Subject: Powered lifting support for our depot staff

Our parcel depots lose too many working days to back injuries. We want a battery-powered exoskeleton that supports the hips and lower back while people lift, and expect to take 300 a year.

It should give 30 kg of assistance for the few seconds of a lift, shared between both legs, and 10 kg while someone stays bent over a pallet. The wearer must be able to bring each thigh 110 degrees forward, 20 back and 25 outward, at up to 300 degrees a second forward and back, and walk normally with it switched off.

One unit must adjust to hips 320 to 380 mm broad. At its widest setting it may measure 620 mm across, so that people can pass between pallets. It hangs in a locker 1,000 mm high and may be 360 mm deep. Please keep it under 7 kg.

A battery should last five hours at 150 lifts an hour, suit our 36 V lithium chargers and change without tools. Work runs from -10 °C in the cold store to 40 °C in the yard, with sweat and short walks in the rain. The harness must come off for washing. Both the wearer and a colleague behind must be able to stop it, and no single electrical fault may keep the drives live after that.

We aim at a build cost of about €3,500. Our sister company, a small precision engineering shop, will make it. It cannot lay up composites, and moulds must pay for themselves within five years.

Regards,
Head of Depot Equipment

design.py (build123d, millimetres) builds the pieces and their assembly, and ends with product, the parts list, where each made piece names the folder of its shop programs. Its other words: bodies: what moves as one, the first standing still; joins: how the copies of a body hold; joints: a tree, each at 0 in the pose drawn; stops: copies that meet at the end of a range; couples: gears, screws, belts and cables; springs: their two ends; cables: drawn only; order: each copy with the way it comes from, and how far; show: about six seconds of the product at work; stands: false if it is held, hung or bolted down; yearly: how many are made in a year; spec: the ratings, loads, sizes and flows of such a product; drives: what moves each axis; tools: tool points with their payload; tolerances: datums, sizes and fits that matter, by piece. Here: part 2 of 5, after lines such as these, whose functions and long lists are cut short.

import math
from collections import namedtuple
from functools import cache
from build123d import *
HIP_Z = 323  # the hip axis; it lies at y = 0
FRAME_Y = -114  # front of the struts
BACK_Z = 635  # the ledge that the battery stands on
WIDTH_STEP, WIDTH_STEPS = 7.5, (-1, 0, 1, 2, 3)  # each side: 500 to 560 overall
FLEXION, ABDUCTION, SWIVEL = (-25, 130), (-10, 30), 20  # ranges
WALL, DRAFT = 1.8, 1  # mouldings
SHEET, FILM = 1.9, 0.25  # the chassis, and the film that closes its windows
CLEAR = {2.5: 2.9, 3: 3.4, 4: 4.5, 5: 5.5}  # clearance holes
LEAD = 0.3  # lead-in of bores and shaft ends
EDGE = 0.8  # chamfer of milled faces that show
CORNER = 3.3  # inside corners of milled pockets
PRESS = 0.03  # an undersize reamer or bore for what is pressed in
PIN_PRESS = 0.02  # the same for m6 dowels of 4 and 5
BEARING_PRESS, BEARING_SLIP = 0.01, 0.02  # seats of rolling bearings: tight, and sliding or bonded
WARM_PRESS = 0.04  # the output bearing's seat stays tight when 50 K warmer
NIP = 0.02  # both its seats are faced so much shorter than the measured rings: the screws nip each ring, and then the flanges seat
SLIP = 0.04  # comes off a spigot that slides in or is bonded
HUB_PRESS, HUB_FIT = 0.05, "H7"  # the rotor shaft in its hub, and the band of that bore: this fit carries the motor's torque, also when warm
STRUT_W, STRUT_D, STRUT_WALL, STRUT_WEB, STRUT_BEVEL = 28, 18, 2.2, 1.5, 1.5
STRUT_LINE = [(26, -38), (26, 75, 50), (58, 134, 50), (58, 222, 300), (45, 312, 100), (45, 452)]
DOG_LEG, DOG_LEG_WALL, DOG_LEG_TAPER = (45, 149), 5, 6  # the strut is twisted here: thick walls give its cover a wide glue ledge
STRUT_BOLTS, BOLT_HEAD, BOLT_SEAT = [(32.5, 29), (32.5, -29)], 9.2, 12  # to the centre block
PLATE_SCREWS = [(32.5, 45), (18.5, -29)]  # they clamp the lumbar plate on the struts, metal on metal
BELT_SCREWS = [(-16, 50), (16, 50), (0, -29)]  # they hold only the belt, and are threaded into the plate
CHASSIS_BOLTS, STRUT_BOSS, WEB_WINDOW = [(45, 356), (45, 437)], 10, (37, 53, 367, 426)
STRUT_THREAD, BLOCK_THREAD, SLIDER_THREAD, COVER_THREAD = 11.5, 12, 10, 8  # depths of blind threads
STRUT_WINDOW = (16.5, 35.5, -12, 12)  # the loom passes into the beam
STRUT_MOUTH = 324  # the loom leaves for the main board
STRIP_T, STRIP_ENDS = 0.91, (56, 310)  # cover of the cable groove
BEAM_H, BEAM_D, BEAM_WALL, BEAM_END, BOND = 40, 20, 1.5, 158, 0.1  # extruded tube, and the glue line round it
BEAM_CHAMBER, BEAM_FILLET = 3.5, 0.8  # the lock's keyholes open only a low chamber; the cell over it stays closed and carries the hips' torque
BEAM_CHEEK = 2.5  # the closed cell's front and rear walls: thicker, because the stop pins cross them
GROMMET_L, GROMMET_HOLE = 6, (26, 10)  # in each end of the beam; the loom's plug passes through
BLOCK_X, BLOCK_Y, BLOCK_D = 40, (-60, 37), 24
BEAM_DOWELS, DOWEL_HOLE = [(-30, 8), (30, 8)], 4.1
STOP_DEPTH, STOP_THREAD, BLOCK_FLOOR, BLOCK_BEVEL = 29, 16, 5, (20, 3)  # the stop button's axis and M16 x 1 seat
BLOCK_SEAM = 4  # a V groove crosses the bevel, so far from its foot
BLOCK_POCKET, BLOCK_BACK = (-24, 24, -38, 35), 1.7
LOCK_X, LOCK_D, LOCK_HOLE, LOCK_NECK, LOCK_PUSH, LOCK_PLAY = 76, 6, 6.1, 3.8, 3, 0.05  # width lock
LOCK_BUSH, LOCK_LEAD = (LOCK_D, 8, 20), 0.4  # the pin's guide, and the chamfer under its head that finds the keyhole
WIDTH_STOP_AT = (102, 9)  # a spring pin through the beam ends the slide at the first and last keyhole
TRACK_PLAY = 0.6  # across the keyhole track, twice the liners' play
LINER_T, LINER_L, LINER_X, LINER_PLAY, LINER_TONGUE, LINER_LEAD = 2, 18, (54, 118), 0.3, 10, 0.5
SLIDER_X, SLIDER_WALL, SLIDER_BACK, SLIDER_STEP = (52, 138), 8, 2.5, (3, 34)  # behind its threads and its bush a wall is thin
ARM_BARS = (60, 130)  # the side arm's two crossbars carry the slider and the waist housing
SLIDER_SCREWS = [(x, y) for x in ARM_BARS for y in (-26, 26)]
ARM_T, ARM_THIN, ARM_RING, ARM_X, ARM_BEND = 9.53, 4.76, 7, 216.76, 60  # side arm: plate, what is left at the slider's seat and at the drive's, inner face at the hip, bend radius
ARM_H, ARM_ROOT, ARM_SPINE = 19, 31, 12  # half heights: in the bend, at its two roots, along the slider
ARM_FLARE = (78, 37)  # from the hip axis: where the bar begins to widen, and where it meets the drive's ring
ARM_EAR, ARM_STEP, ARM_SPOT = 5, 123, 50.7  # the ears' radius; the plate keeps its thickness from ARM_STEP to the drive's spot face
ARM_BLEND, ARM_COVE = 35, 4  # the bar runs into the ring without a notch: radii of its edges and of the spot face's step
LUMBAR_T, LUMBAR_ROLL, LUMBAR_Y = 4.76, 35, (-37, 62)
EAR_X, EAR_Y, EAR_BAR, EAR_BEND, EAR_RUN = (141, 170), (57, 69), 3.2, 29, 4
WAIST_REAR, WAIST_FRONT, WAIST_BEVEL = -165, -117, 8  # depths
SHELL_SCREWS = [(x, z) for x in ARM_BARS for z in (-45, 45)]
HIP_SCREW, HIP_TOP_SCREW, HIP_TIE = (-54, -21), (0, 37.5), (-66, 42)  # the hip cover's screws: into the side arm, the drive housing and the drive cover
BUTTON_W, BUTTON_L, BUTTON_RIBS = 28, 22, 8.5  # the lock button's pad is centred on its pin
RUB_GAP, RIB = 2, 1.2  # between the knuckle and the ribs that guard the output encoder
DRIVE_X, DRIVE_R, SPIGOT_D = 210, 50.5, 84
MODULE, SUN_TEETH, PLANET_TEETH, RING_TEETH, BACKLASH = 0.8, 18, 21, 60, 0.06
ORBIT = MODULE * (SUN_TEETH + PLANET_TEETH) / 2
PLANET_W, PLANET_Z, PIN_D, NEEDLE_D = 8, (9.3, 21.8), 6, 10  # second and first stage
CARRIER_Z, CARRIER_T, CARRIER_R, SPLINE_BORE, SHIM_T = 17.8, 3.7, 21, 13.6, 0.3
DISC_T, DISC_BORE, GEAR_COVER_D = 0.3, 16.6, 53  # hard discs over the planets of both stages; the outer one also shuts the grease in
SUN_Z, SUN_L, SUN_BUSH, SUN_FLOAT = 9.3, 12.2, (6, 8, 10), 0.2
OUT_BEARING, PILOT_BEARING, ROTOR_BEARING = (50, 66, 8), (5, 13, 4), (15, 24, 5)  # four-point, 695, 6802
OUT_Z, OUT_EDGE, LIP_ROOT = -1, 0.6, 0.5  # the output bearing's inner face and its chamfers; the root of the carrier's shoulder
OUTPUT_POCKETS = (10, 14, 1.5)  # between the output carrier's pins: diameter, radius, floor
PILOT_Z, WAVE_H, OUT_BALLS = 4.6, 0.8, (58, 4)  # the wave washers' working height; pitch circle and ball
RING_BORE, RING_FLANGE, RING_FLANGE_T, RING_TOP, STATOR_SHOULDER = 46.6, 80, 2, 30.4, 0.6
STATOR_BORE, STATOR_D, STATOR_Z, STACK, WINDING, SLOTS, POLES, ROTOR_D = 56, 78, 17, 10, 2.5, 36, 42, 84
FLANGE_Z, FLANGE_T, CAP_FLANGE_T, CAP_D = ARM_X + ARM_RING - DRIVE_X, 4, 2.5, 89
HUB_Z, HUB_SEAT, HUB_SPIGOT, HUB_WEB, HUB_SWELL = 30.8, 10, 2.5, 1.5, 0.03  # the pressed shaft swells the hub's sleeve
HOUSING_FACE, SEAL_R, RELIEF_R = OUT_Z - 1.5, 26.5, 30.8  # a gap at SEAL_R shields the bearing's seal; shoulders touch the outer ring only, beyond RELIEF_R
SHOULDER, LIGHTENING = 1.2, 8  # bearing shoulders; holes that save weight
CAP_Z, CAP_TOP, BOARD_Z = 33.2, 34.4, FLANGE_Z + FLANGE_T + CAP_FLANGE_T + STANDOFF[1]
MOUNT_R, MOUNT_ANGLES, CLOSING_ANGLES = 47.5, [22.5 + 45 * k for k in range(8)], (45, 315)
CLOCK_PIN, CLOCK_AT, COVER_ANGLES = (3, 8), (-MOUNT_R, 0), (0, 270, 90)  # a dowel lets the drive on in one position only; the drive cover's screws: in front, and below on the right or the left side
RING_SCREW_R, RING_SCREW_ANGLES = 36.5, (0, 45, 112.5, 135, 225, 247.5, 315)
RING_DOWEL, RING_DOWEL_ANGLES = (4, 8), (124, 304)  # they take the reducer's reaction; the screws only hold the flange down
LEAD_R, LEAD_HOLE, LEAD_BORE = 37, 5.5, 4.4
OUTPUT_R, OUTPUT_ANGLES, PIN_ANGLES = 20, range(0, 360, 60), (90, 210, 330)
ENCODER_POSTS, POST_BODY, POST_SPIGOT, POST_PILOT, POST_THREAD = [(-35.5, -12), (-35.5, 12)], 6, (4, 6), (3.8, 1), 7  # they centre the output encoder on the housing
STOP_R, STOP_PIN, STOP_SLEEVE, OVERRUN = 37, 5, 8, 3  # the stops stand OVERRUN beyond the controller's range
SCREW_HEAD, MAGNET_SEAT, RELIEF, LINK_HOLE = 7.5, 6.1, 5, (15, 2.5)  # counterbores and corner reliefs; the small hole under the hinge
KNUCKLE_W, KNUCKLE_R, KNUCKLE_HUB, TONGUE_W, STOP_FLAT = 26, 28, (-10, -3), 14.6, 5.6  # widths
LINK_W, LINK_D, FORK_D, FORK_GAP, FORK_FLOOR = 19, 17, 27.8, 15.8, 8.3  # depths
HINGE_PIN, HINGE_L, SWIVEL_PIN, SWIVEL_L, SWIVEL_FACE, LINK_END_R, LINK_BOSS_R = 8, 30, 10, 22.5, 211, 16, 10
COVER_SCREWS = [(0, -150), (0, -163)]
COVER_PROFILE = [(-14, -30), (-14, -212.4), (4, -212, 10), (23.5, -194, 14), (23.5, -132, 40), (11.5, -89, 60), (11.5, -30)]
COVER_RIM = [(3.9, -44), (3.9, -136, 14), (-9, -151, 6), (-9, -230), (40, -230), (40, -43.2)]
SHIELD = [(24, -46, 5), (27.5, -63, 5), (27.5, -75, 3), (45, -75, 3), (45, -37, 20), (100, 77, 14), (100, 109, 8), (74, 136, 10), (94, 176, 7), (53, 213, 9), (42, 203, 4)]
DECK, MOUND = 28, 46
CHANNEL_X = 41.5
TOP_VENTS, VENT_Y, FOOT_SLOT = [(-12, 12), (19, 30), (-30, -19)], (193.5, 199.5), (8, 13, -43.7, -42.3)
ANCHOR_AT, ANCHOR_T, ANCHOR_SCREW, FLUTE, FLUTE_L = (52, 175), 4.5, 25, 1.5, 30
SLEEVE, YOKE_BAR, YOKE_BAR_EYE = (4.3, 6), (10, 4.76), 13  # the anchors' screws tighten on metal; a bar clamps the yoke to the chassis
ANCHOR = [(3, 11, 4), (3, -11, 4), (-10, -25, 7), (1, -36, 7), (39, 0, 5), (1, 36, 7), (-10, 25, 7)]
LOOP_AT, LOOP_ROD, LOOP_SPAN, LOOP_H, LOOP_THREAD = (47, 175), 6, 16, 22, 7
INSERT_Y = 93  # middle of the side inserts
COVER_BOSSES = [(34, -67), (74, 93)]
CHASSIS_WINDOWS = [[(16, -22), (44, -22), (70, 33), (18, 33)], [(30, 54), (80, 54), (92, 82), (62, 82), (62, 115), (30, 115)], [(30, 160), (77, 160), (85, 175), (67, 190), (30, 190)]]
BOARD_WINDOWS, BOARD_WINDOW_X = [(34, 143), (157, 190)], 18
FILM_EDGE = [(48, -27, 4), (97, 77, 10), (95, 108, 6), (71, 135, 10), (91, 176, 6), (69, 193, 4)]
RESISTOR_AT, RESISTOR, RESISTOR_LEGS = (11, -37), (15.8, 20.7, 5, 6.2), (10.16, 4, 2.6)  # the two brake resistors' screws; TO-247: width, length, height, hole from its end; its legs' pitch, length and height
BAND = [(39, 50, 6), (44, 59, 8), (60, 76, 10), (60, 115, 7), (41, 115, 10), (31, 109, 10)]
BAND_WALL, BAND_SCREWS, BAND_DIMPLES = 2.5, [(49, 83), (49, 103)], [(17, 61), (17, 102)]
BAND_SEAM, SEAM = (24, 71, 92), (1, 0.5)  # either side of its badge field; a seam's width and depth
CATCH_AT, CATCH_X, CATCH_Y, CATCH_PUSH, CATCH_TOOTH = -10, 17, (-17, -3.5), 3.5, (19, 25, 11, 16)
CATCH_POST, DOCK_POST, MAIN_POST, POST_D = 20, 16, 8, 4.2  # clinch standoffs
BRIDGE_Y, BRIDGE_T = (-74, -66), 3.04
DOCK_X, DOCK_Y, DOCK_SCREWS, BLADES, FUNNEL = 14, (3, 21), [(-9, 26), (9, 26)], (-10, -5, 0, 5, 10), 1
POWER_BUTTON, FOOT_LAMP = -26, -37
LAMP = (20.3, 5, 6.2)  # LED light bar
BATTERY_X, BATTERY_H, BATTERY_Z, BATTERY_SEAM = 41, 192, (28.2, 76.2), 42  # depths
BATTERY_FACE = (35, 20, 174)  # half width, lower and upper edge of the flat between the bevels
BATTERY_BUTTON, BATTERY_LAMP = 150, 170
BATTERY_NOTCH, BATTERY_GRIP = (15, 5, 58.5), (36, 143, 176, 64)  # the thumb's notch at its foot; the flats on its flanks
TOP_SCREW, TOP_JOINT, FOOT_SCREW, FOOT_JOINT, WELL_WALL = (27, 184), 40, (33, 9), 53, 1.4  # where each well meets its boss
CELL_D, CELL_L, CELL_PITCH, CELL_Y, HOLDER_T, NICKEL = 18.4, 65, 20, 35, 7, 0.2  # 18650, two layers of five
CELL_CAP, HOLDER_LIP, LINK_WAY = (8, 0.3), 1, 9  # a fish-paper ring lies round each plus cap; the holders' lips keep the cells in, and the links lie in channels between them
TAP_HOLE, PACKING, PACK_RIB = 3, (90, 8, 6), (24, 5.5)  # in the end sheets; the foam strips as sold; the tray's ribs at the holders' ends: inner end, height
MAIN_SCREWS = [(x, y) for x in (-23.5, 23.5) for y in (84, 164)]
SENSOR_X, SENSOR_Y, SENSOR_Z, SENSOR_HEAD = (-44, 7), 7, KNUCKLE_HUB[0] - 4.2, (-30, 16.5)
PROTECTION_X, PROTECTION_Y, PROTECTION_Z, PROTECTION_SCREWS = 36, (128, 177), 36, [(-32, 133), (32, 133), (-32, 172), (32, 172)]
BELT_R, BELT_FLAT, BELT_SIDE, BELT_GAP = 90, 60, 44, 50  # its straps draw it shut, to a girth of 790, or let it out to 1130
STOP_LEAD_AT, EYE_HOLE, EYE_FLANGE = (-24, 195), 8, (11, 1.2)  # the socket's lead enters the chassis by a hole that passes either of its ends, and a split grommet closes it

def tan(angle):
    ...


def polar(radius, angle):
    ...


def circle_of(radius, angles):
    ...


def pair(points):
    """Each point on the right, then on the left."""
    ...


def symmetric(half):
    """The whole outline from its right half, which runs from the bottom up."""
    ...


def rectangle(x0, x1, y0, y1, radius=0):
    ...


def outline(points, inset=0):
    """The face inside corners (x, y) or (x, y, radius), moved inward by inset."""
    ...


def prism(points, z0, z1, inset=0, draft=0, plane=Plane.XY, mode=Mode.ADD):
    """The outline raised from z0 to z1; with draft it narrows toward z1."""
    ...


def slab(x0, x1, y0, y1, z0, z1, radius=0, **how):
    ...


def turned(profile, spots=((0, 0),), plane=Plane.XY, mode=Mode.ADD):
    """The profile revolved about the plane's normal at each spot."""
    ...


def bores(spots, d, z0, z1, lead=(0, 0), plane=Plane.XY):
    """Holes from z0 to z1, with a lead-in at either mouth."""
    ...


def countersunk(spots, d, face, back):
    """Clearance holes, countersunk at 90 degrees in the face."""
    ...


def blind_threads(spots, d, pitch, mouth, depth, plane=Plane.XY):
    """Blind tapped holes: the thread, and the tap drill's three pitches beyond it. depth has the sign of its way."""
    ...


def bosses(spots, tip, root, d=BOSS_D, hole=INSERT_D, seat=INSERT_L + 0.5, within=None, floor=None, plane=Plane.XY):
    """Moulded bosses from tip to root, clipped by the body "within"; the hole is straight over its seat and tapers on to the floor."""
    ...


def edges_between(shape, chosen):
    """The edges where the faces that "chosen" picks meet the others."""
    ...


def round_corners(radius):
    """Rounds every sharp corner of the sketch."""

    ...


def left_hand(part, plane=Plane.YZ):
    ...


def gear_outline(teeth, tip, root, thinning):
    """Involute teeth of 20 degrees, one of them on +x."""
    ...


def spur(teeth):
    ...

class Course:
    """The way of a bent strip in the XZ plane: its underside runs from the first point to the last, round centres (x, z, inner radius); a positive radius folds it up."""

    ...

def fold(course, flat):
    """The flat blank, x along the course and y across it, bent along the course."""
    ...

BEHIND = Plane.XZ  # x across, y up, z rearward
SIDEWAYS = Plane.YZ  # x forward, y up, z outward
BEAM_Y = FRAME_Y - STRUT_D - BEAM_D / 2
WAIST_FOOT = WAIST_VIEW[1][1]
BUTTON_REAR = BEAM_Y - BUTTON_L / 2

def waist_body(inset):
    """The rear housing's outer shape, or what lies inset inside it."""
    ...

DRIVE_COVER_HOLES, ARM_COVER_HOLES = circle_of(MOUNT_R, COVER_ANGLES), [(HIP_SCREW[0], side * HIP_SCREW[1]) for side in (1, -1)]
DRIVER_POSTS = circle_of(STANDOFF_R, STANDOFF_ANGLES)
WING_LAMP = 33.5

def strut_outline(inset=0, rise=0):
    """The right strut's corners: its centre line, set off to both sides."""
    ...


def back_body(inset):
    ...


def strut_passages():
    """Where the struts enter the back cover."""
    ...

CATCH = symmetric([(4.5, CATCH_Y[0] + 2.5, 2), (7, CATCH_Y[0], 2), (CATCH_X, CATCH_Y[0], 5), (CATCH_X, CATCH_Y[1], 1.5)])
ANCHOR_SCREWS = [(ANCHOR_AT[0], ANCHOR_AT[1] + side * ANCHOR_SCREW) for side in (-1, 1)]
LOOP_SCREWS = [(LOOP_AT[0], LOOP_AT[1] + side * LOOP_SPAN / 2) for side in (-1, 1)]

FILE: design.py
@cache
def make_back_cover():
    with BuildPart() as cover:
        add(back_body(0))
        add(back_body(WALL), mode=Mode.SUBTRACT)
        slab(-120, 120, -100, 240, 0, 60, mode=Mode.INTERSECT)
        add(strut_passages(), mode=Mode.SUBTRACT)
        for x, y in pair(COVER_BOSSES[:1]):  # a web ties each of these bosses to the wall
            slab(*sorted((x, x - math.copysign(5, x))), y - 3.6, y + 3.6, DECK - 1, BRIDGE_T, draft=0.6)
        bosses(pair(COVER_BOSSES[:1]), BRIDGE_T, DECK - 1, 7, floor=DECK - WALL)
        bosses(pair(COVER_BOSSES[1:]), 0, MOUND, within=back_body(WALL / 2), floor=34)
        turned([(3.35, 0), (4.7, 0), (5, DECK - 1), (3.05, DECK - 1)], pair(ANCHOR_SCREWS))  # round the anchors' sleeves
        bores(pair(ANCHOR_SCREWS), SLEEVE[1] + 0.1, DECK - WALL, DECK + 1)
        bores(pair(LOOP_SCREWS), CLEAR[3], DECK - WALL - 1, DECK + 1)
        bores(pair(BAND_SCREWS), CLEAR[3], MOUND - WALL - 1, MOUND + 1)
        bores([(0, POWER_BUTTON)], 12.2, MOUND - WALL - 1, MOUND + 1)
        for x0, x1 in TOP_VENTS:
            slab(x0, x1, *VENT_Y, DECK - WALL - 1, DECK + 1, 2, mode=Mode.SUBTRACT)
        prism(CATCH, MOUND - WALL - 1, MOUND + 1, -0.3, mode=Mode.SUBTRACT)
        slab(-LAMP[0] / 2, LAMP[0] / 2, FOOT_LAMP - LAMP[1] / 2, FOOT_LAMP + LAMP[1] / 2, MOUND - WALL - 1, MOUND + 1, inset=-0.05, mode=Mode.SUBTRACT)
        slab(-DOCK_X, DOCK_X, *DOCK_Y, DECK - WALL - 1, DECK + 1, 1, inset=-0.3, mode=Mode.SUBTRACT)
        for side in (1, -1):
            slab(*sorted((side * CATCH_TOOTH[0], side * CATCH_TOOTH[1])), *CATCH_TOOTH[2:], DECK - WALL - 1, DECK + 1, 0.3, inset=-0.3, mode=Mode.SUBTRACT)
            slab(*sorted((side * 85, side * 93.5)), INSERT_Y - 11, INSERT_Y + 11, DECK - WALL - 1, MOUND, 1, mode=Mode.SUBTRACT)  # the side lamps
            slab(*sorted((side * FOOT_SLOT[0], side * FOOT_SLOT[1])), *FOOT_SLOT[2:], DECK - WALL - 1, MOUND, 0.6, mode=Mode.SUBTRACT)  # drains
        panel = symmetric([(34.5, -38.5, 3), (36.5, -28, 6), (38.5, -10, 8), (38, -2.5)])  # the seam round the button panel
        with BuildPart(mode=Mode.SUBTRACT) as seam:
            prism(panel, MOUND - 0.5, MOUND + 1, -0.5)
            prism(panel, MOUND - 0.5, MOUND + 1, 0.5, mode=Mode.SUBTRACT)
            slab(-50, 50, -4, 0, 0, 60, mode=Mode.SUBTRACT)
            slab(-12, 12, -45, -30, 0, 60, mode=Mode.SUBTRACT)
    return cover.part


BAND_TOP = BATTERY_Z[1] + 0.4 + BAND_WALL


@cache
def band_body(inset):
    with BuildPart() as body:
        prism(symmetric(BAND), MOUND - 2, BAND_TOP - inset, inset, 1.5)
        fillet(body.edges().group_by(Axis.Z)[-1], 3.2 - inset)
    return body.part


BAND_RIM = [(-90, MOUND), (-CHANNEL_X - 0.5, MOUND), (-CHANNEL_X, BAND_TOP - BAND_WALL), (CHANNEL_X, BAND_TOP - BAND_WALL), (CHANNEL_X + 0.5, MOUND), (90, MOUND), (90, 120), (-90, 120)]


def make_battery_band():
    with BuildPart() as band:
        add(band_body(0))
        add(band_body(BAND_WALL), mode=Mode.SUBTRACT)
        prism(BAND_RIM, -150, 0, plane=BEHIND, mode=Mode.INTERSECT)
        bosses(pair(BAND_SCREWS), MOUND, BAND_TOP - 1, 7, floor=BAND_TOP - BAND_WALL)
        bores(pair(BAND_DIMPLES), 5, BAND_TOP - 0.6, BAND_TOP + 1)
        for x, y0, y1 in pair([BAND_SEAM]):
            slab(x - SEAM[0] / 2, x + SEAM[0] / 2, y0, y1, BAND_TOP - SEAM[1], BAND_TOP + 1, 0.4, mode=Mode.SUBTRACT)
    return band.part


def make_side_insert():
    with BuildPart() as insert:
        prism([(2.5, -19, 2), (10, -21, 4), (38.5, -11.5, 2), (38.5, 11.5, 2), (10, 21, 4), (2.5, 19, 2)], 0, 1.6)
        chamfer(insert.edges().group_by(Axis.Z)[-1], 0.6)
        slab(WING_LAMP - LAMP[1] / 2, WING_LAMP + LAMP[1] / 2, -LAMP[0] / 2, LAMP[0] / 2, -1, 2, inset=-0.05, mode=Mode.SUBTRACT)
        prism([(2, -7), (17, -3, 2), (17, 3, 2), (2, 7)], 0.9, 2, mode=Mode.SUBTRACT)  # finger dish
    return insert.part


def make_shoulder_anchor():
    with BuildPart() as anchor:
        prism(ANCHOR, 0, ANCHOR_T)
        chamfer(anchor.edges().group_by(Axis.Z)[-1], EDGE)
        for side in (1, -1):
            with BuildSketch(Plane.XY.offset(ANCHOR_T)):
                with Locations((16, side * 13.5)):
                    SlotOverall(FLUTE_L, 3.4, rotation=-side * 43.5)
            extrude(amount=-FLUTE, mode=Mode.SUBTRACT)
        bores([(0, ANCHOR_SCREW), (0, -ANCHOR_SCREW)], 4, 0, ANCHOR_T)
    return anchor.part


def make_hanging_loop():
    leg, bend = LOOP_H - LOOP_ROD / 2 - LOOP_SPAN / 2, LOOP_SPAN / 2
    with BuildPart() as loop:
        with BuildLine(Plane.YZ):
            Line((-bend, 0), (-bend, leg))
            ThreePointArc((-bend, leg), (0, leg + bend), (bend, leg))
            Line((bend, leg), (bend, 0))
        with BuildSketch():
            with Locations((0, -bend)):
                Circle(LOOP_ROD / 2)
        sweep()
        blind_threads([(0, -bend), (0, bend)], 3, 0.5, 0, LOOP_THREAD)
    return loop.part


BATTERY = rectangle(-BATTERY_X, BATTERY_X, 0, BATTERY_H, 6)


@cache
def battery_body(inset):
    half, low, high = BATTERY_FACE
    front, rear = BATTERY_Z
    levels = [(front + inset, BATTERY, inset + 0.25), (BATTERY_SEAM, BATTERY, inset), (rear - 18 - 0.3 * inset, BATTERY, inset + 0.3), (rear - inset, rectangle(-half, half, low, high, 4), 0.6 * inset)]
    with BuildPart() as body:
        add(Solid.make_loft([(Pos(0, 0, z) * outline(points, by)).outer_wire() for z, points, by in levels], ruled=True))
        for side in (1, -1):  # the catch's two notches
            slab(*sorted((side * CATCH_TOOTH[0], side * CATCH_TOOTH[1])), CATCH_TOOTH[2], CATCH_TOOTH[3] + 0.5, front + 2.8 + 0.75 * inset, front - 1, 0.4, inset=-0.3 - 0.75 * inset, draft=-DRAFT, mode=Mode.SUBTRACT)
            slab(*sorted((side * BATTERY_GRIP[0], side * (BATTERY_X + 5))), *BATTERY_GRIP[1:3], BATTERY_GRIP[3] - inset, rear + 1, 2, inset=-inset, draft=-5, mode=Mode.SUBTRACT)
        slab(-BATTERY_NOTCH[0], BATTERY_NOTCH[0], -5, BATTERY_NOTCH[1], BATTERY_NOTCH[2] - inset, rear, 2, inset=-inset, draft=-5, mode=Mode.SUBTRACT)
    return body.part


def screw_well(spot, joint, mouth, wall):
    """The two wells that reach from an outer face to the other half's bosses, grown by wall."""
    floor = joint + math.copysign(WELL_WALL - wall, mouth - joint)
    return dict(profile=[(0, floor), (2.3 + wall, floor), (2.3 + wall + abs(mouth - floor) * tan(0.6), mouth), (0, mouth)], spots=pair([spot]))


def sink_wells(spot, joint, mouth):
    with BuildPart() as towers:
        turned(**screw_well(spot, joint, mouth, WELL_WALL))
        add(battery_body(WALL / 2), mode=Mode.INTERSECT)
    add(towers.part)
    turned(**screw_well(spot, joint, mouth, 0), mode=Mode.SUBTRACT)
    bores(pair([spot]), 2.4, joint - 2, joint + 2)


TRAY_FLOOR = BATTERY_Z[0] + WALL
PILOT = dict(d=5, hole=1.75)  # bosses for 2.2 thread-forming screws
CELLS = [(CELL_Y + CELL_PITCH * column, TRAY_FLOOR + CELL_PITCH * (layer + 0.5)) for column in range(5) for layer in range(2)]
PACK = rectangle(CELLS[0][0] - CELL_PITCH / 2, CELLS[-1][0] + CELL_PITCH / 2, TRAY_FLOOR, TRAY_FLOOR + 2 * CELL_PITCH)  # the holders' outline: up, and rearward
SHEET_X, LEFT_LINKS = CELL_L / 2 + HOLDER_LIP, [(CELLS[k][0] + CELL_PITCH / 2, CELLS[k][1]) for k in (1, 2, 5, 6)]
RIGHT_TAPS, LEFT_TAPS = [(y, z + CELL_PITCH / 4) for y, z in CELLS[::2]], LEFT_LINKS  # each link's tail comes through its end sheet here


@cache
def make_battery_tray():
    with BuildPart() as tray:
        add(battery_body(0))
        add(battery_body(WALL), mode=Mode.SUBTRACT)
        slab(-60, 60, -20, 220, 0, BATTERY_SEAM, mode=Mode.INTERSECT)
        sink_wells(FOOT_SCREW, FOOT_JOINT, BATTERY_Z[0] - 1)
        bosses(pair([TOP_SCREW]), TOP_JOINT, TRAY_FLOOR - 0.5, seat=3, floor=TRAY_FLOOR, **PILOT)
        bosses(PROTECTION_SCREWS, PROTECTION_Z, TRAY_FLOOR - 0.5, seat=PROTECTION_Z - TRAY_FLOOR, **PILOT)
        with BuildPart():  # the cell holders stand between these ribs
            for x0, x1 in ((PACK_RIB[0], BATTERY_X), (-BATTERY_X, -PACK_RIB[0])):
                for y in (PACK[0][0] - RIB - 0.1, PACK[1][0] + 0.1):
                    slab(x0, x1, y, y + RIB, TRAY_FLOOR - 0.5, TRAY_FLOOR + PACK_RIB[1], draft=DRAFT)
            add(battery_body(WALL / 2), mode=Mode.INTERSECT)
        slab(-DOCK_X, DOCK_X, -5, DOCK_Y[1], BATTERY_Z[0] - 1, BATTERY_SEAM + 1, inset=-0.05, draft=-DRAFT, mode=Mode.SUBTRACT)
    return tray.part


@cache
def make_battery_case():
    with BuildPart() as case:
        add(battery_body(0))
        add(battery_body(WALL), mode=Mode.SUBTRACT)
        slab(-60, 60, -20, 220, BATTERY_SEAM, 90, mode=Mode.INTERSECT)
        sink_wells(TOP_SCREW, TOP_JOINT, BATTERY_Z[1] + 1)
        bosses(pair([FOOT_SCREW]), FOOT_JOINT, BATTERY_Z[1], seat=9, within=battery_body(WALL / 2), floor=FOOT_JOINT + 9, **PILOT)
        bores([(0, BATTERY_BUTTON)], 19.2, BATTERY_Z[1] - WALL - 1, BATTERY_Z[1] + 1)
        slab(-LAMP[0] / 2, LAMP[0] / 2, BATTERY_LAMP - LAMP[1] / 2, BATTERY_LAMP + LAMP[1] / 2, BATTERY_Z[1] - WALL - 1, BATTERY_Z[1] + 1, inset=-0.05, mode=Mode.SUBTRACT)
    return case.part


def end_sheet(taps):
    """Self-adhesive polyester on a holder's lips: it parts the live links from the leads."""
    with BuildPart() as sheet:
        prism(PACK, 0, FILM)
        bores(taps, TAP_HOLE, 0, FILM)
    return sheet.part


def make_right_end_sheet():
    return end_sheet(RIGHT_TAPS)


def make_left_end_sheet():
    return end_sheet(LEFT_TAPS)


COVER_SEAT = LINK_W / 2 + WALL


@cache
def link_cover_body(inset):
    narrow, wide = LINK_D / 2 + WALL + 0.7, LINK_END_R + WALL + 0.7
    with BuildPart() as body:
        prism(symmetric([(wide - 4, -220), (wide, -190, 30), (wide, -165, 30), (narrow, -128, 40), (narrow, -25)]), -15, 30, inset, DRAFT, SIDEWAYS)
        prism(COVER_PROFILE, -30, 30, inset, plane=BEHIND, mode=Mode.INTERSECT)
        sides = edges_between(body.part, lambda f: abs(f.normal_at().Y) > 0.5)
        fillet([e for e in sides if e.center().X > -11 and e.center().Z < -33], 3 - inset)
        turned([(0, COVER_SEAT - inset), (3.1 + 0.8 * inset, COVER_SEAT - inset), (3.3 + 0.8 * inset, 30), (0, 30)], COVER_SCREWS, SIDEWAYS, Mode.SUBTRACT)  # screw wells
    return body.part


def make_link_cover():
    with BuildPart() as cover:
        add(link_cover_body(0))
        add(link_cover_body(WALL), mode=Mode.SUBTRACT)
        prism(COVER_RIM, -30, 30, plane=BEHIND, mode=Mode.INTERSECT)
        bores(COVER_SCREWS, CLEAR[3], LINK_W / 2 - 1, COVER_SEAT + 1, plane=SIDEWAYS)
    return cover.part


# ================================================================ frame
BEAM_Z = STRUT_D + BEAM_D / 2
BEAM_SEAT, BLOCK_REAR = STRUT_D + BEAM_D + BOND, STRUT_D + BLOCK_D
WIDTH_RANGE = [WIDTH_STEPS[0] * WIDTH_STEP, WIDTH_STEPS[-1] * WIDTH_STEP]
WIDTH_STOPS = [(side * WIDTH_STOP_AT[0], side * WIDTH_STOP_AT[1]) for side in (1, -1)]
BEAM_WEB = -BEAM_H / 2 + BEAM_WALL + BEAM_CHAMBER  # its lower face
BEAM_CELL = (BEAM_WEB + BEAM_WALL, BEAM_H / 2 - BEAM_WALL)
BEAM_OUTLINE = rectangle(-BEAM_H / 2, BEAM_H / 2, -BEAM_D / 2, BEAM_D / 2, BEAM_WALL)
BEAM_VOIDS = [rectangle(*span, wall - BEAM_D / 2, BEAM_D / 2 - wall, BEAM_FILLET) for span, wall in ((BEAM_CELL, BEAM_CHEEK), ((BEAM_WEB - BEAM_CHAMBER, BEAM_WEB), BEAM_WALL))]
LEAD_WAY, LEAD_BUSH = (18, 10), 1.2  # the stop button's lead leaves the beam by a bush of this wall, which passes its plug
CHANNEL_Y, MOUTH_TOP = (-20, STRUT_LINE[-1][1] - STRUT_WALL), 344


def strut_sketch(corners, y0, y1):
    add(outline(corners))
    add(outline(rectangle(0, 100, y0, y1)), mode=Mode.INTERSECT)


def channel_outline():
    """The cable channel, which narrows through the dog-leg."""
    (low, high), count, sides = DOG_LEG, len(STRUT_LINE), []
    for way in (1, -1):
        wide, narrow = (strut_outline(wall)[::way][:count] for wall in (STRUT_WALL, DOG_LEG_WALL))
        sides.append([wide[0], (wide[0][0], low - DOG_LEG_TAPER, CORNER), (narrow[0][0], low, CORNER), *narrow[1:3], (narrow[2][0], high, CORNER), (wide[2][0], high + DOG_LEG_TAPER, CORNER), *wide[3:]])
    return sides[0] + sides[1][::-1]


@cache
def make_right_strut():
    with BuildPart() as strut:
        prism(strut_outline(), 0, STRUT_D)
        chamfer([e for e in strut.edges().group_by(Axis.Z)[-1] if STRUT_LINE[0][1] + 1 < e.center().Y < STRUT_LINE[-1][1] - 1], STRUT_BEVEL)
        with BuildSketch():  # the cable channel, open toward the wearer
            strut_sketch(channel_outline(), *CHANNEL_Y)
            add(outline(rectangle(STRUT_BOLTS[0][0] - 6, 60, STRUT_BOLTS[0][1] - 7, PLATE_SCREWS[0][1] + 6)), mode=Mode.SUBTRACT)
            add(outline(rectangle(24, STRUT_LINE[-1][0], STRUT_MOUTH, MOUTH_TOP)))
            round_corners(CORNER)
            with Locations(CHASSIS_BOLTS):
                Circle(STRUT_BOSS / 2, mode=Mode.SUBTRACT)
        extrude(amount=STRUT_D - STRUT_WEB, mode=Mode.SUBTRACT)
        with BuildSketch():  # the groove cover's rebate
            strut_sketch(strut_outline(STRUT_WALL / 2), *STRIP_ENDS)
            round_corners(CORNER)
        extrude(amount=STRIP_T, mode=Mode.SUBTRACT)
        slab(*STRUT_WINDOW, 0, STRUT_D, CORNER, mode=Mode.SUBTRACT)
        slab(*WEB_WINDOW, 0, STRUT_D, 7, mode=Mode.SUBTRACT)
        bores(STRUT_BOLTS, CLEAR[5], 0, STRUT_D)
        bores(STRUT_BOLTS, BOLT_HEAD, 0, BOLT_SEAT)
        blind_threads(PLATE_SCREWS + CHASSIS_BOLTS, 5, 0.8, 0, STRUT_THREAD)
    return strut.part


def make_left_strut():
    return left_hand(make_right_strut())


def make_groove_cover():
    with BuildPart() as cover:
        with BuildSketch():
            strut_sketch(strut_outline(STRUT_WALL / 2 + 0.15), STRIP_ENDS[0] + 0.3, STRIP_ENDS[1] - 0.3)
            round_corners(CORNER)
        extrude(amount=STRIP_T)
    return cover.part


def make_centre_block():
    foot, top = BLOCK_Y
    with BuildPart() as block:
        prism(symmetric([(BLOCK_X - 5, foot, 4), (BLOCK_X, foot + 22, 10), (BLOCK_X, top, 4)]), STRUT_D, BLOCK_REAR)
        prism([(foot, BLOCK_REAR - BLOCK_BEVEL[1]), (foot + BLOCK_BEVEL[0], BLOCK_REAR), (foot, BLOCK_REAR)], -50, 50, plane=Plane.YZ, mode=Mode.SUBTRACT)
        bevel = Plane.YZ.location * Pos(foot, BLOCK_REAR - BLOCK_BEVEL[1]) * Rot(0, 0, math.degrees(math.atan2(*BLOCK_BEVEL[::-1])))
        prism([(BLOCK_SEAM, -SEAM[1]), (BLOCK_SEAM + 2 * SEAM[1], SEAM[1]), (BLOCK_SEAM - 2 * SEAM[1], SEAM[1])], -50, 50, plane=Plane(bevel), mode=Mode.SUBTRACT)
        slab(-50, 50, -BEAM_H / 2 - BOND, BEAM_H / 2 + BOND, STRUT_D, BEAM_SEAT, mode=Mode.SUBTRACT)
        pocket = [(BLOCK_X - 6, foot + BLOCK_FLOOR, 5), (BLOCK_X - 4, foot + 24, 5), (BLOCK_X - 13, foot + 24, 4), (BLOCK_X - 13, top - 2, 5)]
        prism(symmetric(pocket), STRUT_D, BEAM_SEAT, mode=Mode.SUBTRACT)  # room for the stop button
        slab(*BLOCK_POCKET, STRUT_D, BLOCK_REAR - BLOCK_BACK, 7, mode=Mode.SUBTRACT)
        blind_threads(pair(STRUT_BOLTS), 5, 0.8, STRUT_D, BLOCK_THREAD)
        bores(BEAM_DOWELS, 4 - PIN_PRESS, BEAM_SEAT, BLOCK_REAR)
        bores([(0, STOP_DEPTH)], STOP_THREAD, -foot, -foot - BLOCK_FLOOR, plane=Plane.XZ)
    return block.part


def make_cross_beam():
    with BuildPart() as beam:
        with BuildSketch(Plane((0, 0, BEAM_Z), (0, 1, 0), (1, 0, 0))):
            add(outline(BEAM_OUTLINE))
            add([outline(void) for void in BEAM_VOIDS], mode=Mode.SUBTRACT)
        extrude(amount=BEAM_END, both=True)
        for side in (1, -1):
            slab(side * STRUT_WINDOW[0], side * (STRUT_WINDOW[1] + 3), *STRUT_WINDOW[2:], STRUT_D, BEAM_Z, CORNER, mode=Mode.SUBTRACT)
        bores(BEAM_DOWELS, DOWEL_HOLE, BEAM_Z, STRUT_D + BEAM_D)
        bores(WIDTH_STOPS, SPRING_PIN_D, STRUT_D, STRUT_D + BEAM_D)
        with BuildSketch(Plane.XZ.offset(BEAM_H / 2)):  # the keyhole tracks of the width locks
            track = [LOCK_X + WIDTH_STEP * step for step in WIDTH_STEPS]
            with Locations(pair([(x, BEAM_Z) for x in track])):
                SlotOverall(LOCK_D + TRACK_PLAY, LOCK_HOLE, rotation=90)
            with Locations(pair([((track[0] + track[-1]) / 2, BEAM_Z)])):
                Rectangle(track[-1] - track[0], LOCK_NECK + TRACK_PLAY)
        extrude(amount=-BEAM_WALL, mode=Mode.SUBTRACT)
        with BuildSketch(Plane.XZ.offset(BEAM_H / 2)):
            with Locations((0, BEAM_Z)):
                SlotOverall(*LEAD_WAY)
        extrude(amount=-BEAM_H / 2 - BEAM_CELL[0], mode=Mode.SUBTRACT)
    return beam.part


def make_lead_bush():
    length = BEAM_H / 2 + BEAM_CELL[0] + LEAD_BUSH
    with BuildPart() as bush:
        with BuildSketch():
            SlotOverall(*[size - BOND for size in LEAD_WAY])
        extrude(amount=length)
        with BuildSketch():  # the flange lies under the beam
            SlotOverall(*[size + 2 * LEAD_BUSH for size in LEAD_WAY])
        extrude(amount=-LEAD_BUSH)
        with BuildSketch():
            SlotOverall(*[size - 2 * LEAD_BUSH for size in LEAD_WAY])
        extrude(amount=length, both=True, mode=Mode.SUBTRACT)
        ends = bush.faces().filter_by(Plane.XY).sort_by(Axis.Z)
        fillet([*ends[0].inner_wires()[0].edges(), *ends[-1].inner_wires()[0].edges()], 0.5)
    return bush.part


def make_beam_grommet():
    half, deep = (BEAM_CELL[1] - BEAM_CELL[0]) / 2, BEAM_D / 2 - BEAM_CHEEK
    with BuildPart() as grommet:
        slab(-half, half, -deep, deep, -GROMMET_L, 0, BEAM_FILLET, inset=BOND / 2)
        with BuildSketch():
            SlotOverall(*GROMMET_HOLE)
        extrude(amount=-GROMMET_L, mode=Mode.SUBTRACT)
        fillet([edge for face in grommet.faces().filter_by(Plane.XY) for edge in face.inner_wires()[0].edges()], 2)
    return grommet.part


SLIDER_FRONT, SLIDER_FLOOR, SLIDER_IN = STRUT_D - LINER_T, STRUT_D + BEAM_D + LINER_T, BEAM_H / 2 + LINER_T
SLIDER_OUT = SLIDER_IN + SLIDER_WALL

def make_slider():
    waist, stop, pin = (LOCK_X + 7, ARM_BARS[1] - 6), WIDTH_STOP_AT[0], SPRING_PIN_D / 2
    with BuildPart() as slider:
        slab(*SLIDER_X, -SLIDER_OUT, SLIDER_OUT, SLIDER_FRONT, SLIDER_FLOOR + SLIDER_BACK)
        slab(0, 200, -SLIDER_IN, SLIDER_IN, SLIDER_FRONT, SLIDER_FLOOR, mode=Mode.SUBTRACT)
        for side in (1, -1):
            slab(*waist, side * (SLIDER_IN + 2), side * 50, 0, 60, 6.5, mode=Mode.SUBTRACT)
            slab(0, 200, side * (SLIDER_IN + SLIDER_STEP[0]), side * 50, SLIDER_STEP[1], 60, mode=Mode.SUBTRACT)
        for x in LINER_X:  # each liner's tongue stands in a window
            slab(x - 0.05, x + LINER_L + 0.05, -LINER_TONGUE / 2 - 4, LINER_TONGUE / 2 + 4, 0, 60, CORNER, mode=Mode.SUBTRACT)
        slab(stop - WIDTH_RANGE[1] - pin, stop - WIDTH_RANGE[0] + pin, -15, 15, 0, 60, 5, mode=Mode.SUBTRACT)  # this window's ends meet the stop pin
        blind_threads(SLIDER_SCREWS, 4, 0.7, SLIDER_FRONT, SLIDER_THREAD)
        bores([(LOCK_X, BEAM_Z)], LOCK_BUSH[1] - PRESS, -SLIDER_OUT, SLIDER_OUT, (LEAD, LEAD), Plane.XZ)  # through both walls: the left slider is the right one, turned over
    return slider.part


def make_slide_liner():
    x, y = SLIDER_IN, BEAM_D / 2 + LINER_T
    with BuildPart() as liner:
        prism(symmetric([(x, -y, 1), (x, y, 1), (LINER_TONGUE / 2, y, 1.7), (LINER_TONGUE / 2, y + SLIDER_BACK, 0.5)]), 0, LINER_L)
        slab(-BEAM_H / 2, BEAM_H / 2, -BEAM_D / 2, BEAM_D / 2, 0, LINER_L, BEAM_WALL, inset=-LINER_PLAY / 2, mode=Mode.SUBTRACT)
        chamfer([edge for face in liner.faces().filter_by(Plane.XY) for edge in face.inner_wires()[0].edges()], LINER_LEAD)
    return liner.part


ARM_FRONT = SLIDER_FRONT - ARM_T
ARM_SCREW_SEAT = SLIDER_FRONT - ARM_THIN
ARM_KNEE = (ARM_X - ARM_BEND, ARM_FRONT - ARM_BEND)  # centre of the bend
ARM_START = ARM_BARS[0] - ARM_EAR
ARM_COURSE = Course(ARM_T, (ARM_START, ARM_FRONT), (*ARM_KNEE, -ARM_BEND), (ARM_X, FRAME_Y - DRIVE_R))
ARM_SEAT = SPIGOT_D + 0.1
ARM_HIP = ARM_COURSE.length - DRIVE_R  # the hip axis in the flat
ARM_FACE = Plane((ARM_X, 0, FRAME_Y), (0, 0, -1), (1, 0, 0))  # x forward, y up, z outward


def side_arm_blank():
    """A thick, narrow bar through the bend, which flares to the outer crossbar and to the drive's ring."""
    inner, outer, tip = *(x - ARM_START for x in ARM_BARS), SHELL_SCREWS[-1][1] + ARM_EAR
    half = [(0, tip, 4.5), (inner + ARM_EAR, tip, 4.5), (inner + ARM_EAR + 1, ARM_SPINE, 10), (outer - ARM_EAR - 3, ARM_SPINE, 10), (outer - ARM_EAR, tip, 4.5), (outer + ARM_EAR, tip, 4.5), (outer + ARM_EAR, ARM_ROOT - 1, 4),
            (ARM_COURSE.along(1), ARM_H, 30), (ARM_HIP - ARM_FLARE[0], ARM_H, 40), (ARM_HIP - ARM_FLARE[1], ARM_ROOT + 2, 0)]
    with BuildSketch() as blank:
        add(outline([(s, -y, radius) for s, y, radius in half] + half[::-1]))
        with Locations((ARM_HIP, 0)):
            Circle(DRIVE_R)
            Circle(SPIGOT_D / 2 - 0.5, mode=Mode.SUBTRACT)
        fillet(blank.face().outer_wire().vertices().sort_by_distance((ARM_HIP - ARM_FLARE[1], 0))[:2], ARM_BLEND)
    return blank.face()


def make_side_arm():
    with BuildPart() as arm:
        fold(ARM_COURSE, side_arm_blank())
        with BuildSketch(Plane.XY.offset(ARM_FRONT)):
            add(outline(rectangle(0, ARM_KNEE[0], -60, 60)))
            add(outline(rectangle(ARM_STEP, ARM_KNEE[0], -ARM_ROOT, ARM_ROOT)), mode=Mode.SUBTRACT)
        extrude(amount=ARM_T - ARM_THIN, mode=Mode.SUBTRACT)
        bores(SLIDER_SCREWS[2:], SCREW_HEAD, ARM_FRONT, ARM_SCREW_SEAT)
        bores(SLIDER_SCREWS, CLEAR[4], ARM_FRONT, SLIDER_FRONT)
        bores(SHELL_SCREWS, CLEAR[3], ARM_FRONT, SLIDER_FRONT)
        with BuildPart(mode=Mode.SUBTRACT) as spot_face:
            with BuildSketch(ARM_FACE.offset(ARM_RING)):  # the drive's flange lies on this face
                Circle(ARM_SPOT + ARM_COVE)
            extrude(amount=ARM_T)
            fillet(spot_face.edges().group_by(Axis.X)[0], ARM_COVE)
        bores([(0, 0)], ARM_SEAT, 0, ARM_RING, (0, LEAD), ARM_FACE)
        bores(circle_of(MOUNT_R, MOUNT_ANGLES) + DRIVE_COVER_HOLES, 3, 0, ARM_RING, plane=ARM_FACE)
        bores([CLOCK_AT], CLOCK_PIN[0] - PIN_PRESS, 0, ARM_RING, (0, LEAD), ARM_FACE)
        bores(ARM_COVER_HOLES, 3, 0, ARM_T, plane=ARM_FACE)
    return arm.part


BELT_CENTRE = -LUMBAR_T - BELT_R  # of the belt's rear corners
EAR_KNEE = Vector(BELT_FLAT, BELT_CENTRE) + Vector(polar(BELT_R + LUMBAR_T + EAR_BEND, 90 - LUMBAR_ROLL)) + Vector(polar(EAR_RUN, -LUMBAR_ROLL))
EAR_Z = EAR_KNEE.Y - EAR_BEND - LUMBAR_T  # the ears' front face
LUMBAR_COURSE = Course(LUMBAR_T, *symmetric([(-EAR_X[1], EAR_Z), (-EAR_KNEE.X, EAR_KNEE.Y, EAR_BEND), (-BELT_FLAT, BELT_CENTRE, -BELT_R)]))


def lumbar_plate_blank():
    middle, low, top = LUMBAR_COURSE.length / 2, *LUMBAR_Y
    root, span = middle - (EAR_X[1] - EAR_X[0]), EAR_X[1] - EAR_X[0] - EAR_BAR
    with BuildSketch() as blank:
        add(outline(symmetric([(26, low, 7), (26, -22, 10), (22.5, -14, 10), (37, 30, 10), (root - 44, 42, 60), (root - 2, EAR_Y[0] - 7, 14), (root + 14, EAR_Y[0], 10), (middle, EAR_Y[0], 5), (middle, EAR_Y[1], 5), (root - 12, EAR_Y[1], 8), (root - 26, top, 20)])))
        with Locations(pair([(root + span / 2, sum(EAR_Y) / 2)])):  # the lower straps' loops
            RectangleRounded(span, EAR_Y[1] - EAR_Y[0] - 2 * EAR_BAR, 2.7, mode=Mode.SUBTRACT)
        add(outline(symmetric([(12, -23, 5), (29, 30, 6), (18, 38, 8)])), mode=Mode.SUBTRACT)
    return Pos(middle, 0) * blank.face()


def make_lumbar_plate():
    with BuildPart() as plate:
        fold(LUMBAR_COURSE, lumbar_plate_blank())
        countersunk(pair(PLATE_SCREWS), 5, -LUMBAR_T, 0)
        bores(BELT_SCREWS, 4, -LUMBAR_T, 0)
    return plate.part


STRUT_TOPS = pair([(x, y + HIP_Z - BACK_Z) for x, y in CHASSIS_BOLTS])
CHASSIS_POSTS = [*MAIN_SCREWS, *DOCK_SCREWS, (0, CATCH_AT)]


def make_chassis():
    with BuildPart() as chassis:
        prism(symmetric(SHIELD), 0, SHEET, 0.2)
        bores(STRUT_TOPS, CLEAR[5], 0, SHEET)
        bores(pair(ANCHOR_SCREWS), CLEAR[4], 0, SHEET)
        bores(pair(COVER_BOSSES), CLEAR[3], 0, SHEET)
        bores(pair([RESISTOR_AT]), CLEAR[3], 0, SHEET)
        bores([STOP_LEAD_AT], EYE_HOLE, 0, SHEET)
        bores(CHASSIS_POSTS, POST_D, 0, SHEET)
        for y0, y1 in BOARD_WINDOWS:
            slab(-BOARD_WINDOW_X, BOARD_WINDOW_X, y0, y1, 0, SHEET, 6, mode=Mode.SUBTRACT)
        for side in (1, -1):
            for window in CHASSIS_WINDOWS:
                prism([(side * x, y, 5) for x, y in window], 0, SHEET, mode=Mode.SUBTRACT)
    return chassis.part


def make_chassis_film():
    """Bonded on the wearer's side, it keeps sweat and rain out of the chassis's windows."""
    with BuildPart() as film:
        prism(symmetric(FILM_EDGE), 0, FILM)
        bores(STRUT_TOPS, HEAD_HOLE, 0, FILM)
        bores(pair(ANCHOR_SCREWS[:1]), CLEAR[4], 0, FILM)
        bores(pair(COVER_BOSSES[1:]), CLEAR[3], 0, FILM)
        bores([STOP_LEAD_AT], EYE_FLANGE[0] + 1, 0, FILM)
    return film.part


def make_yoke_bar():
    (x, y), (width, thick) = ANCHOR_SCREWS[0], YOKE_BAR
    with BuildPart() as bar:
        with BuildSketch():
            with Locations((0, y)):
                Rectangle(2 * x, width)
            with Locations(pair([(x, y)])):
                Circle(YOKE_BAR_EYE / 2)
            round_corners(5)
        extrude(amount=thick)
        countersunk(pair([(x, y)]), 4, 0, thick)
    return bar.part


def make_bridge():
    x, y = COVER_BOSSES[0]
    low, high = BRIDGE_Y
    with BuildPart() as bridge:
        prism(symmetric([(x + 5, low, 2), (x + 5, y + 4.5, 2), (x - 5, y + 4.5, 1), (x - 6.5, high, 1)]), 0, BRIDGE_T)
        with BuildSketch():
            with Locations(pair([(9, (low + high) / 2)])):
                SlotOverall(8, 3)
        extrude(amount=BRIDGE_T, mode=Mode.SUBTRACT)
        bores(pair([(x, y)]), CLEAR[3], 0, BRIDGE_T)
    return bridge.part


# ================================================================ width lock and battery catch
LOCK_TOP, LOCK_SEAT, LOCK_FOOT = -BEAM_H / 2 + BEAM_WALL, -52, -60  # the pin's head, the spring's seat, the pin's foot
PIN_LENGTH = LOCK_TOP - LOCK_FOOT
PIN_HEAD = PIN_LENGTH - BEAM_WALL - 0.6


def make_lock_pin():
    r, neck = (LOCK_D - LOCK_PLAY) / 2, LOCK_NECK / 2
    with BuildPart() as pin:
        turned([(0, 0), (r, 0, LEAD), (r, PIN_HEAD - LOCK_PUSH), (neck, PIN_HEAD - LOCK_PUSH), (neck, PIN_HEAD), (r, PIN_HEAD, LOCK_LEAD), (r, PIN_LENGTH, LEAD), (0, PIN_LENGTH)])
    return pin.part


def make_lock_button():
    half, front, rear = BUTTON_W / 2, WAIST_FRONT - WALL - 0.6 - BEAM_Y, BUTTON_REAR - BEAM_Y
    with BuildPart() as button:
        slab(-half - 2.5, half + 2.5, rear, front, WAIST_FOOT, WAIST_FOOT + WALL + 2.2)  # the flange lies on the housing's floor and closes its notch
        add(Pos(-LOCK_X, -BEAM_Y) * waist_body(WALL), mode=Mode.INTERSECT)
        slab(-half, half, rear, -rear, WAIST_FOOT - 1, WAIST_FOOT + WALL + 1, 1)
        for x in (-BUTTON_RIBS, BUTTON_RIBS):
            prism([(x - 5.5, WAIST_FOOT - 1), (x - 3, WAIST_FOOT - 2.5, 3), (x + 3, WAIST_FOOT - 2.5, 3), (x + 5.5, WAIST_FOOT - 1)], rear + 1, -rear - 1, plane=BEHIND)
        turned([(0, LOCK_FOOT - 1.5), (6.9, LOCK_FOOT - 1.5), (6.9, -SLIDER_OUT - LOCK_PUSH), (5.5, -SLIDER_OUT - LOCK_PUSH), (5.5, LOCK_SEAT), (0, LOCK_SEAT)])  # the spring's cup stops on the slider
        bores([(0, 0)], LOCK_D + 0.1, LOCK_SEAT, LOCK_FOOT)
    return button.part


Spring = namedtuple("Spring", "wire outer coils free fitted")
CATCH_BACK = DECK - WALL - 3.5
LOCK_SPRING, CATCH_SPRING = Spring(0.8, 10.2, 7, 30, -SLIDER_OUT - LOCK_SEAT), Spring(0.7, 10, 6, 31, CATCH_BACK)


def coil(spring):
    with BuildPart() as part:
        Cylinder(spring.outer / 2, spring.fitted, align=(Align.CENTER, Align.CENTER, Align.MIN))
        bores([(0, 0)], spring.outer - 2 * spring.wire, 0, spring.fitted)
    return part.part


def make_lock_spring():
    return coil(LOCK_SPRING)


def make_catch_spring():
    return coil(CATCH_SPRING)


def make_battery_catch():
    x0, x1, y0, y1 = CATCH_TOOTH
    tip = BATTERY_Z[0] + 2.5
    with BuildPart() as catch:
        prism(CATCH, CATCH_BACK, MOUND + 0.5)
        chamfer(catch.edges().group_by(Axis.Z)[-1], 0.5)
        prism(symmetric([(x1, CATCH_AT - 4, 3), (x1, y1), (x0, y1), (x0, CATCH_AT + 6, 2)]), CATCH_BACK, DECK - WALL)  # two arms reach under the battery
        for side in (1, -1):  # the battery rides over each tooth's slope
            prism([(y0, DECK - WALL), (y1, DECK - WALL), (y1, DECK), (y0 + 1, tip), (y0, tip)], side * x0, side * x1, plane=Plane.YZ)
        turned([(0, 8), (3.9, 8, 0.5), (3.9, CATCH_BACK), (0, CATCH_BACK)], [(0, CATCH_AT)])
        bores([(0, CATCH_AT)], POST_D + 0.4, 8, CATCH_POST - SHEET + CATCH_PUSH, (0.5, 0))
    return catch.part


# ================================================================ hip drive
OUT_R, OUT_B, OUT_TOP = OUT_BEARING[1] / 2, OUT_BEARING[2], OUT_Z + OUT_BEARING[2]
CAP_SEAT, RING_SEAT = FLANGE_Z + FLANGE_T, FLANGE_Z + FLANGE_T - 2
CAP_FOOT = RING_SEAT + 0.8  # squeezes the O-ring by a fifth
STOP_OFFSET = OVERRUN + math.degrees(math.asin((KNUCKLE_W + STOP_SLEEVE) / 2 / STOP_R))
STOPS = circle_of(STOP_R, (FLEXION[0] - STOP_OFFSET - 90, FLEXION[1] + STOP_OFFSET - 90))
STOP_HOLES = STOPS + [(x, -y) for x, y in STOPS]  # the second pair serves the left side
PINS, HIP_TOP_HOLES = circle_of(ORBIT, PIN_ANGLES), [(HIP_TOP_SCREW[0], side * HIP_TOP_SCREW[1]) for side in (1, -1)]
HOUSING_TOP, RING_FLANGE_TOP, RING_DOWELS = OUT_TOP - NIP, OUT_TOP + RING_FLANGE_T, circle_of(RING_SCREW_R, RING_DOWEL_ANGLES)
ROTOR_IRON, ROTOR_Z, MAGNET_T, ROTOR_MAGNET_T = 1.2, 16.4, 2.5, 2
ROTOR_TOP = CAP_Z + ROTOR_BEARING[2]
CAP_LIP, CAP_HOLES = ROTOR_TOP + 0.8, circle_of(MOUNT_R, [*MOUNT_ANGLES, *CLOSING_ANGLES, *COVER_ANGLES])
CARRIER_PINS, CARRIER_HOLES, HUB_HOLES = circle_of(ORBIT, (0, 120, 240)), circle_of(14.5, (60, 180, 300)), circle_of(33.5, range(0, 360, 30))


def make_drive_housing():
    seat = OUT_R - WARM_PRESS / 2
    with BuildPart() as housing:
        turned([(SEAL_R + 0.3, HOUSING_FACE), (SPIGOT_D / 2, HOUSING_FACE, 0.5), (SPIGOT_D / 2, FLANGE_Z), (DRIVE_R, FLANGE_Z, LEAD), (DRIVE_R, CAP_SEAT, LEAD), (CAP_D / 2, CAP_SEAT, LEAD), (CAP_D / 2, RING_SEAT),
                (RING_FLANGE / 2, RING_SEAT, LEAD), (RING_FLANGE / 2, HOUSING_TOP), (seat, HOUSING_TOP, LEAD), (seat, OUT_Z), (RELIEF_R, OUT_Z), (RELIEF_R, OUT_Z - 0.4), (SEAL_R + 0.3, OUT_Z - 0.4)])
        bores(circle_of(MOUNT_R, MOUNT_ANGLES) + DRIVE_COVER_HOLES, CLEAR[3], FLANGE_Z, CAP_SEAT)
        bores([CLOCK_AT], CLOCK_PIN[0] + 0.1, FLANGE_Z, CAP_SEAT)
        bores(circle_of(MOUNT_R, CLOSING_ANGLES), 3, FLANGE_Z, CAP_SEAT)
        bores(DRIVER_POSTS, 2.5, FLANGE_Z, CAP_SEAT)
        bores(circle_of(RING_SCREW_R, RING_SCREW_ANGLES) + HIP_TOP_HOLES, 3, HOUSING_FACE, HOUSING_TOP)
        bores(STOP_HOLES, STOP_PIN - PIN_PRESS, HOUSING_FACE, HOUSING_TOP, (LEAD, 0))
        bores(RING_DOWELS, RING_DOWEL[0] - PIN_PRESS, HOUSING_FACE, HOUSING_TOP)
        bores(ENCODER_POSTS, POST_SPIGOT[0], HOUSING_FACE, HOUSING_TOP, (LEAD, 0))
        bores([(-LEAD_R, 0)], LEAD_HOLE, HOUSING_FACE, HOUSING_TOP, (LEAD, 0))
    return housing.part


POST_SEAT = SENSOR_Z - HOUSING_FACE  # the encoder board lies here, round the post's pilot


def make_encoder_post():
    (spigot, length), (pilot, height), body = POST_SPIGOT, POST_PILOT, POST_BODY / 2
    with BuildPart() as post:
        turned([(0, POST_SEAT - height), (pilot / 2, POST_SEAT - height, 0.2), (pilot / 2, POST_SEAT), (body, POST_SEAT), (body, 0), ((spigot + PRESS) / 2, 0), ((spigot + PRESS) / 2, length, LEAD), (0, length)])
        blind_threads([(0, 0)], 2.5, 0.45, POST_SEAT - height, POST_THREAD)
    return post.part


@cache
def ring_spaces():
    return gear_outline(RING_TEETH, MODULE * (RING_TEETH / 2 + 1.25), RING_BORE / 2 - 0.3, -BACKLASH)


@cache
def make_ring_gear():
    flange, seat, top, teeth = (RING_FLANGE - SLIP) / 2, (STATOR_BORE - SLIP) / 2, RING_FLANGE_TOP, PLANET_Z[0] - 0.1
    recess = GEAR_COVER_D / 2 + 0.2
    with BuildPart() as ring:
        turned([(RELIEF_R, OUT_TOP), (flange, OUT_TOP, LEAD), (flange, top, LEAD), (seat + STATOR_SHOULDER, top), (seat + STATOR_SHOULDER, STATOR_Z), (seat, STATOR_Z), (seat, RING_TOP, LEAD),
                (recess, RING_TOP), (recess, RING_TOP - DISC_T), (RING_BORE / 2, RING_TOP - DISC_T, LEAD), (RING_BORE / 2, teeth), (SEAL_R + 0.5, teeth), (SEAL_R + 0.5, OUT_TOP + 0.4), (RELIEF_R, OUT_TOP + 0.4)])
        extrude(ring_spaces(), RING_TOP, (0, 0, 1), mode=Mode.SUBTRACT)
        bores(circle_of(RING_SCREW_R, RING_SCREW_ANGLES), CLEAR[3], OUT_TOP, top)
        bores(RING_DOWELS, RING_DOWEL[0] + PIN_PRESS, OUT_TOP, top)
        slab(-DRIVE_R, -LEAD_R + LEAD_HOLE / 2, -LEAD_HOLE / 2, LEAD_HOLE / 2, OUT_TOP, top, 2.5, mode=Mode.SUBTRACT)  # the motor's leads
    return ring.part


WAVE_SEAT, PILOT_POCKET = PILOT_Z - WAVE_H, 10  # a wave washer under the sliding pilot bearing takes up the rotor's end play
CARRIER_FOOT, CARRIER_POCKETS = OUT_Z + NIP, circle_of(OUTPUT_POCKETS[1], [angle + 60 for angle in PIN_ANGLES])


def make_output_carrier():
    r, top, pilot = (OUT_BEARING[0] + BEARING_PRESS) / 2, PLANET_Z[0] - SHIM_T, (PILOT_BEARING[1] + BEARING_SLIP) / 2
    with BuildPart() as carrier:
        turned([(0, CARRIER_FOOT), (r, CARRIER_FOOT, LEAD), (r, OUT_TOP), (SEAL_R, OUT_TOP), (SEAL_R, top, LEAD), (pilot, top, LEAD), (pilot, WAVE_SEAT), (PILOT_POCKET / 2, WAVE_SEAT), (PILOT_POCKET / 2, WAVE_SEAT - 1), (0, WAVE_SEAT - 1)])
        fillet(carrier.edges().filter_by(GeomType.CIRCLE).filter_by(lambda edge: math.dist((edge.radius, edge.arc_center.Z), (r, OUT_TOP)) < 0.01), LIP_ROOT)
        bores(PINS, PIN_D - PRESS, OUT_Z, top, (0, LEAD))
        bores(circle_of(OUTPUT_R, OUTPUT_ANGLES), 4, OUT_Z, top)
        bores(CARRIER_POCKETS, OUTPUT_POCKETS[0], OUT_Z + OUTPUT_POCKETS[2], top)
    return carrier.part


@cache
def make_planet():
    with BuildPart() as planet:
        extrude(spur(PLANET_TEETH), PLANET_W, (0, 0, 1))
        bores([(0, 0)], NEEDLE_D - BEARING_PRESS, 0, PLANET_W, (LEAD, LEAD))
    return planet.part


def make_sun_gear():
    with BuildPart() as sun:
        extrude(spur(SUN_TEETH), SUN_L, (0, 0, 1))
        bores([(0, 0)], SUN_BUSH[1], 0, SUN_L, (LEAD, LEAD))
    return sun.part


@cache
def carrier_spline():
    """The sun's teeth serve as the first carrier's spline."""
    return gear_outline(SUN_TEETH, MODULE * (SUN_TEETH / 2 + 1) + 0.1, SPLINE_BORE / 2 - 0.2, BACKLASH - SLIP)


def make_first_carrier():
    with BuildPart() as carrier:
        turned([(SPLINE_BORE / 2, 0), (CARRIER_R, 0), (CARRIER_R, CARRIER_T, LEAD), (SPLINE_BORE / 2, CARRIER_T, LEAD)])
        extrude(carrier_spline(), CARRIER_T, (0, 0, 1), mode=Mode.SUBTRACT)
        bores(CARRIER_PINS, PIN_D - PRESS, 0, CARRIER_T, (0, LEAD))
        bores(CARRIER_HOLES, LIGHTENING, 0, CARRIER_T)
    return carrier.part


def thrust_disc(outside):
    with BuildPart() as disc:
        with BuildSketch():
            Circle(outside / 2)
            Circle(DISC_BORE / 2, mode=Mode.SUBTRACT)
        extrude(amount=DISC_T)
    return disc.part


def make_carrier_disc():
    return thrust_disc(2 * CARRIER_R)


def make_gear_cover():
    return thrust_disc(GEAR_COVER_D)


SHAFT_TEETH = (SUN_Z + SUN_L + SHIM_T + SUN_FLOAT, HUB_Z)
SHAFT_STEPS = [(PILOT_BEARING[0] - BEARING_SLIP, PILOT_Z, PILOT_Z + PILOT_BEARING[2]), (SUN_BUSH[0] - SLIP, PILOT_Z + PILOT_BEARING[2], SHAFT_TEETH[0]), (HUB_SEAT + HUB_PRESS, HUB_Z, ROTOR_TOP - MAGNET_T)]  # diameter, from, to


def make_rotor_shaft():
    (pilot, start, step), (journal, _, _), (seat, _, end) = SHAFT_STEPS
    with BuildPart() as shaft:
        turned([(0, start), (pilot / 2, start, LEAD), (pilot / 2, step), (journal / 2, step), (journal / 2, HUB_Z), (seat / 2, HUB_Z), (seat / 2, end, LEAD), (0, end)])
        extrude(Pos(0, 0, SHAFT_TEETH[0]) * spur(SUN_TEETH), SHAFT_TEETH[1] - SHAFT_TEETH[0], (0, 0, 1))
    return shaft.part
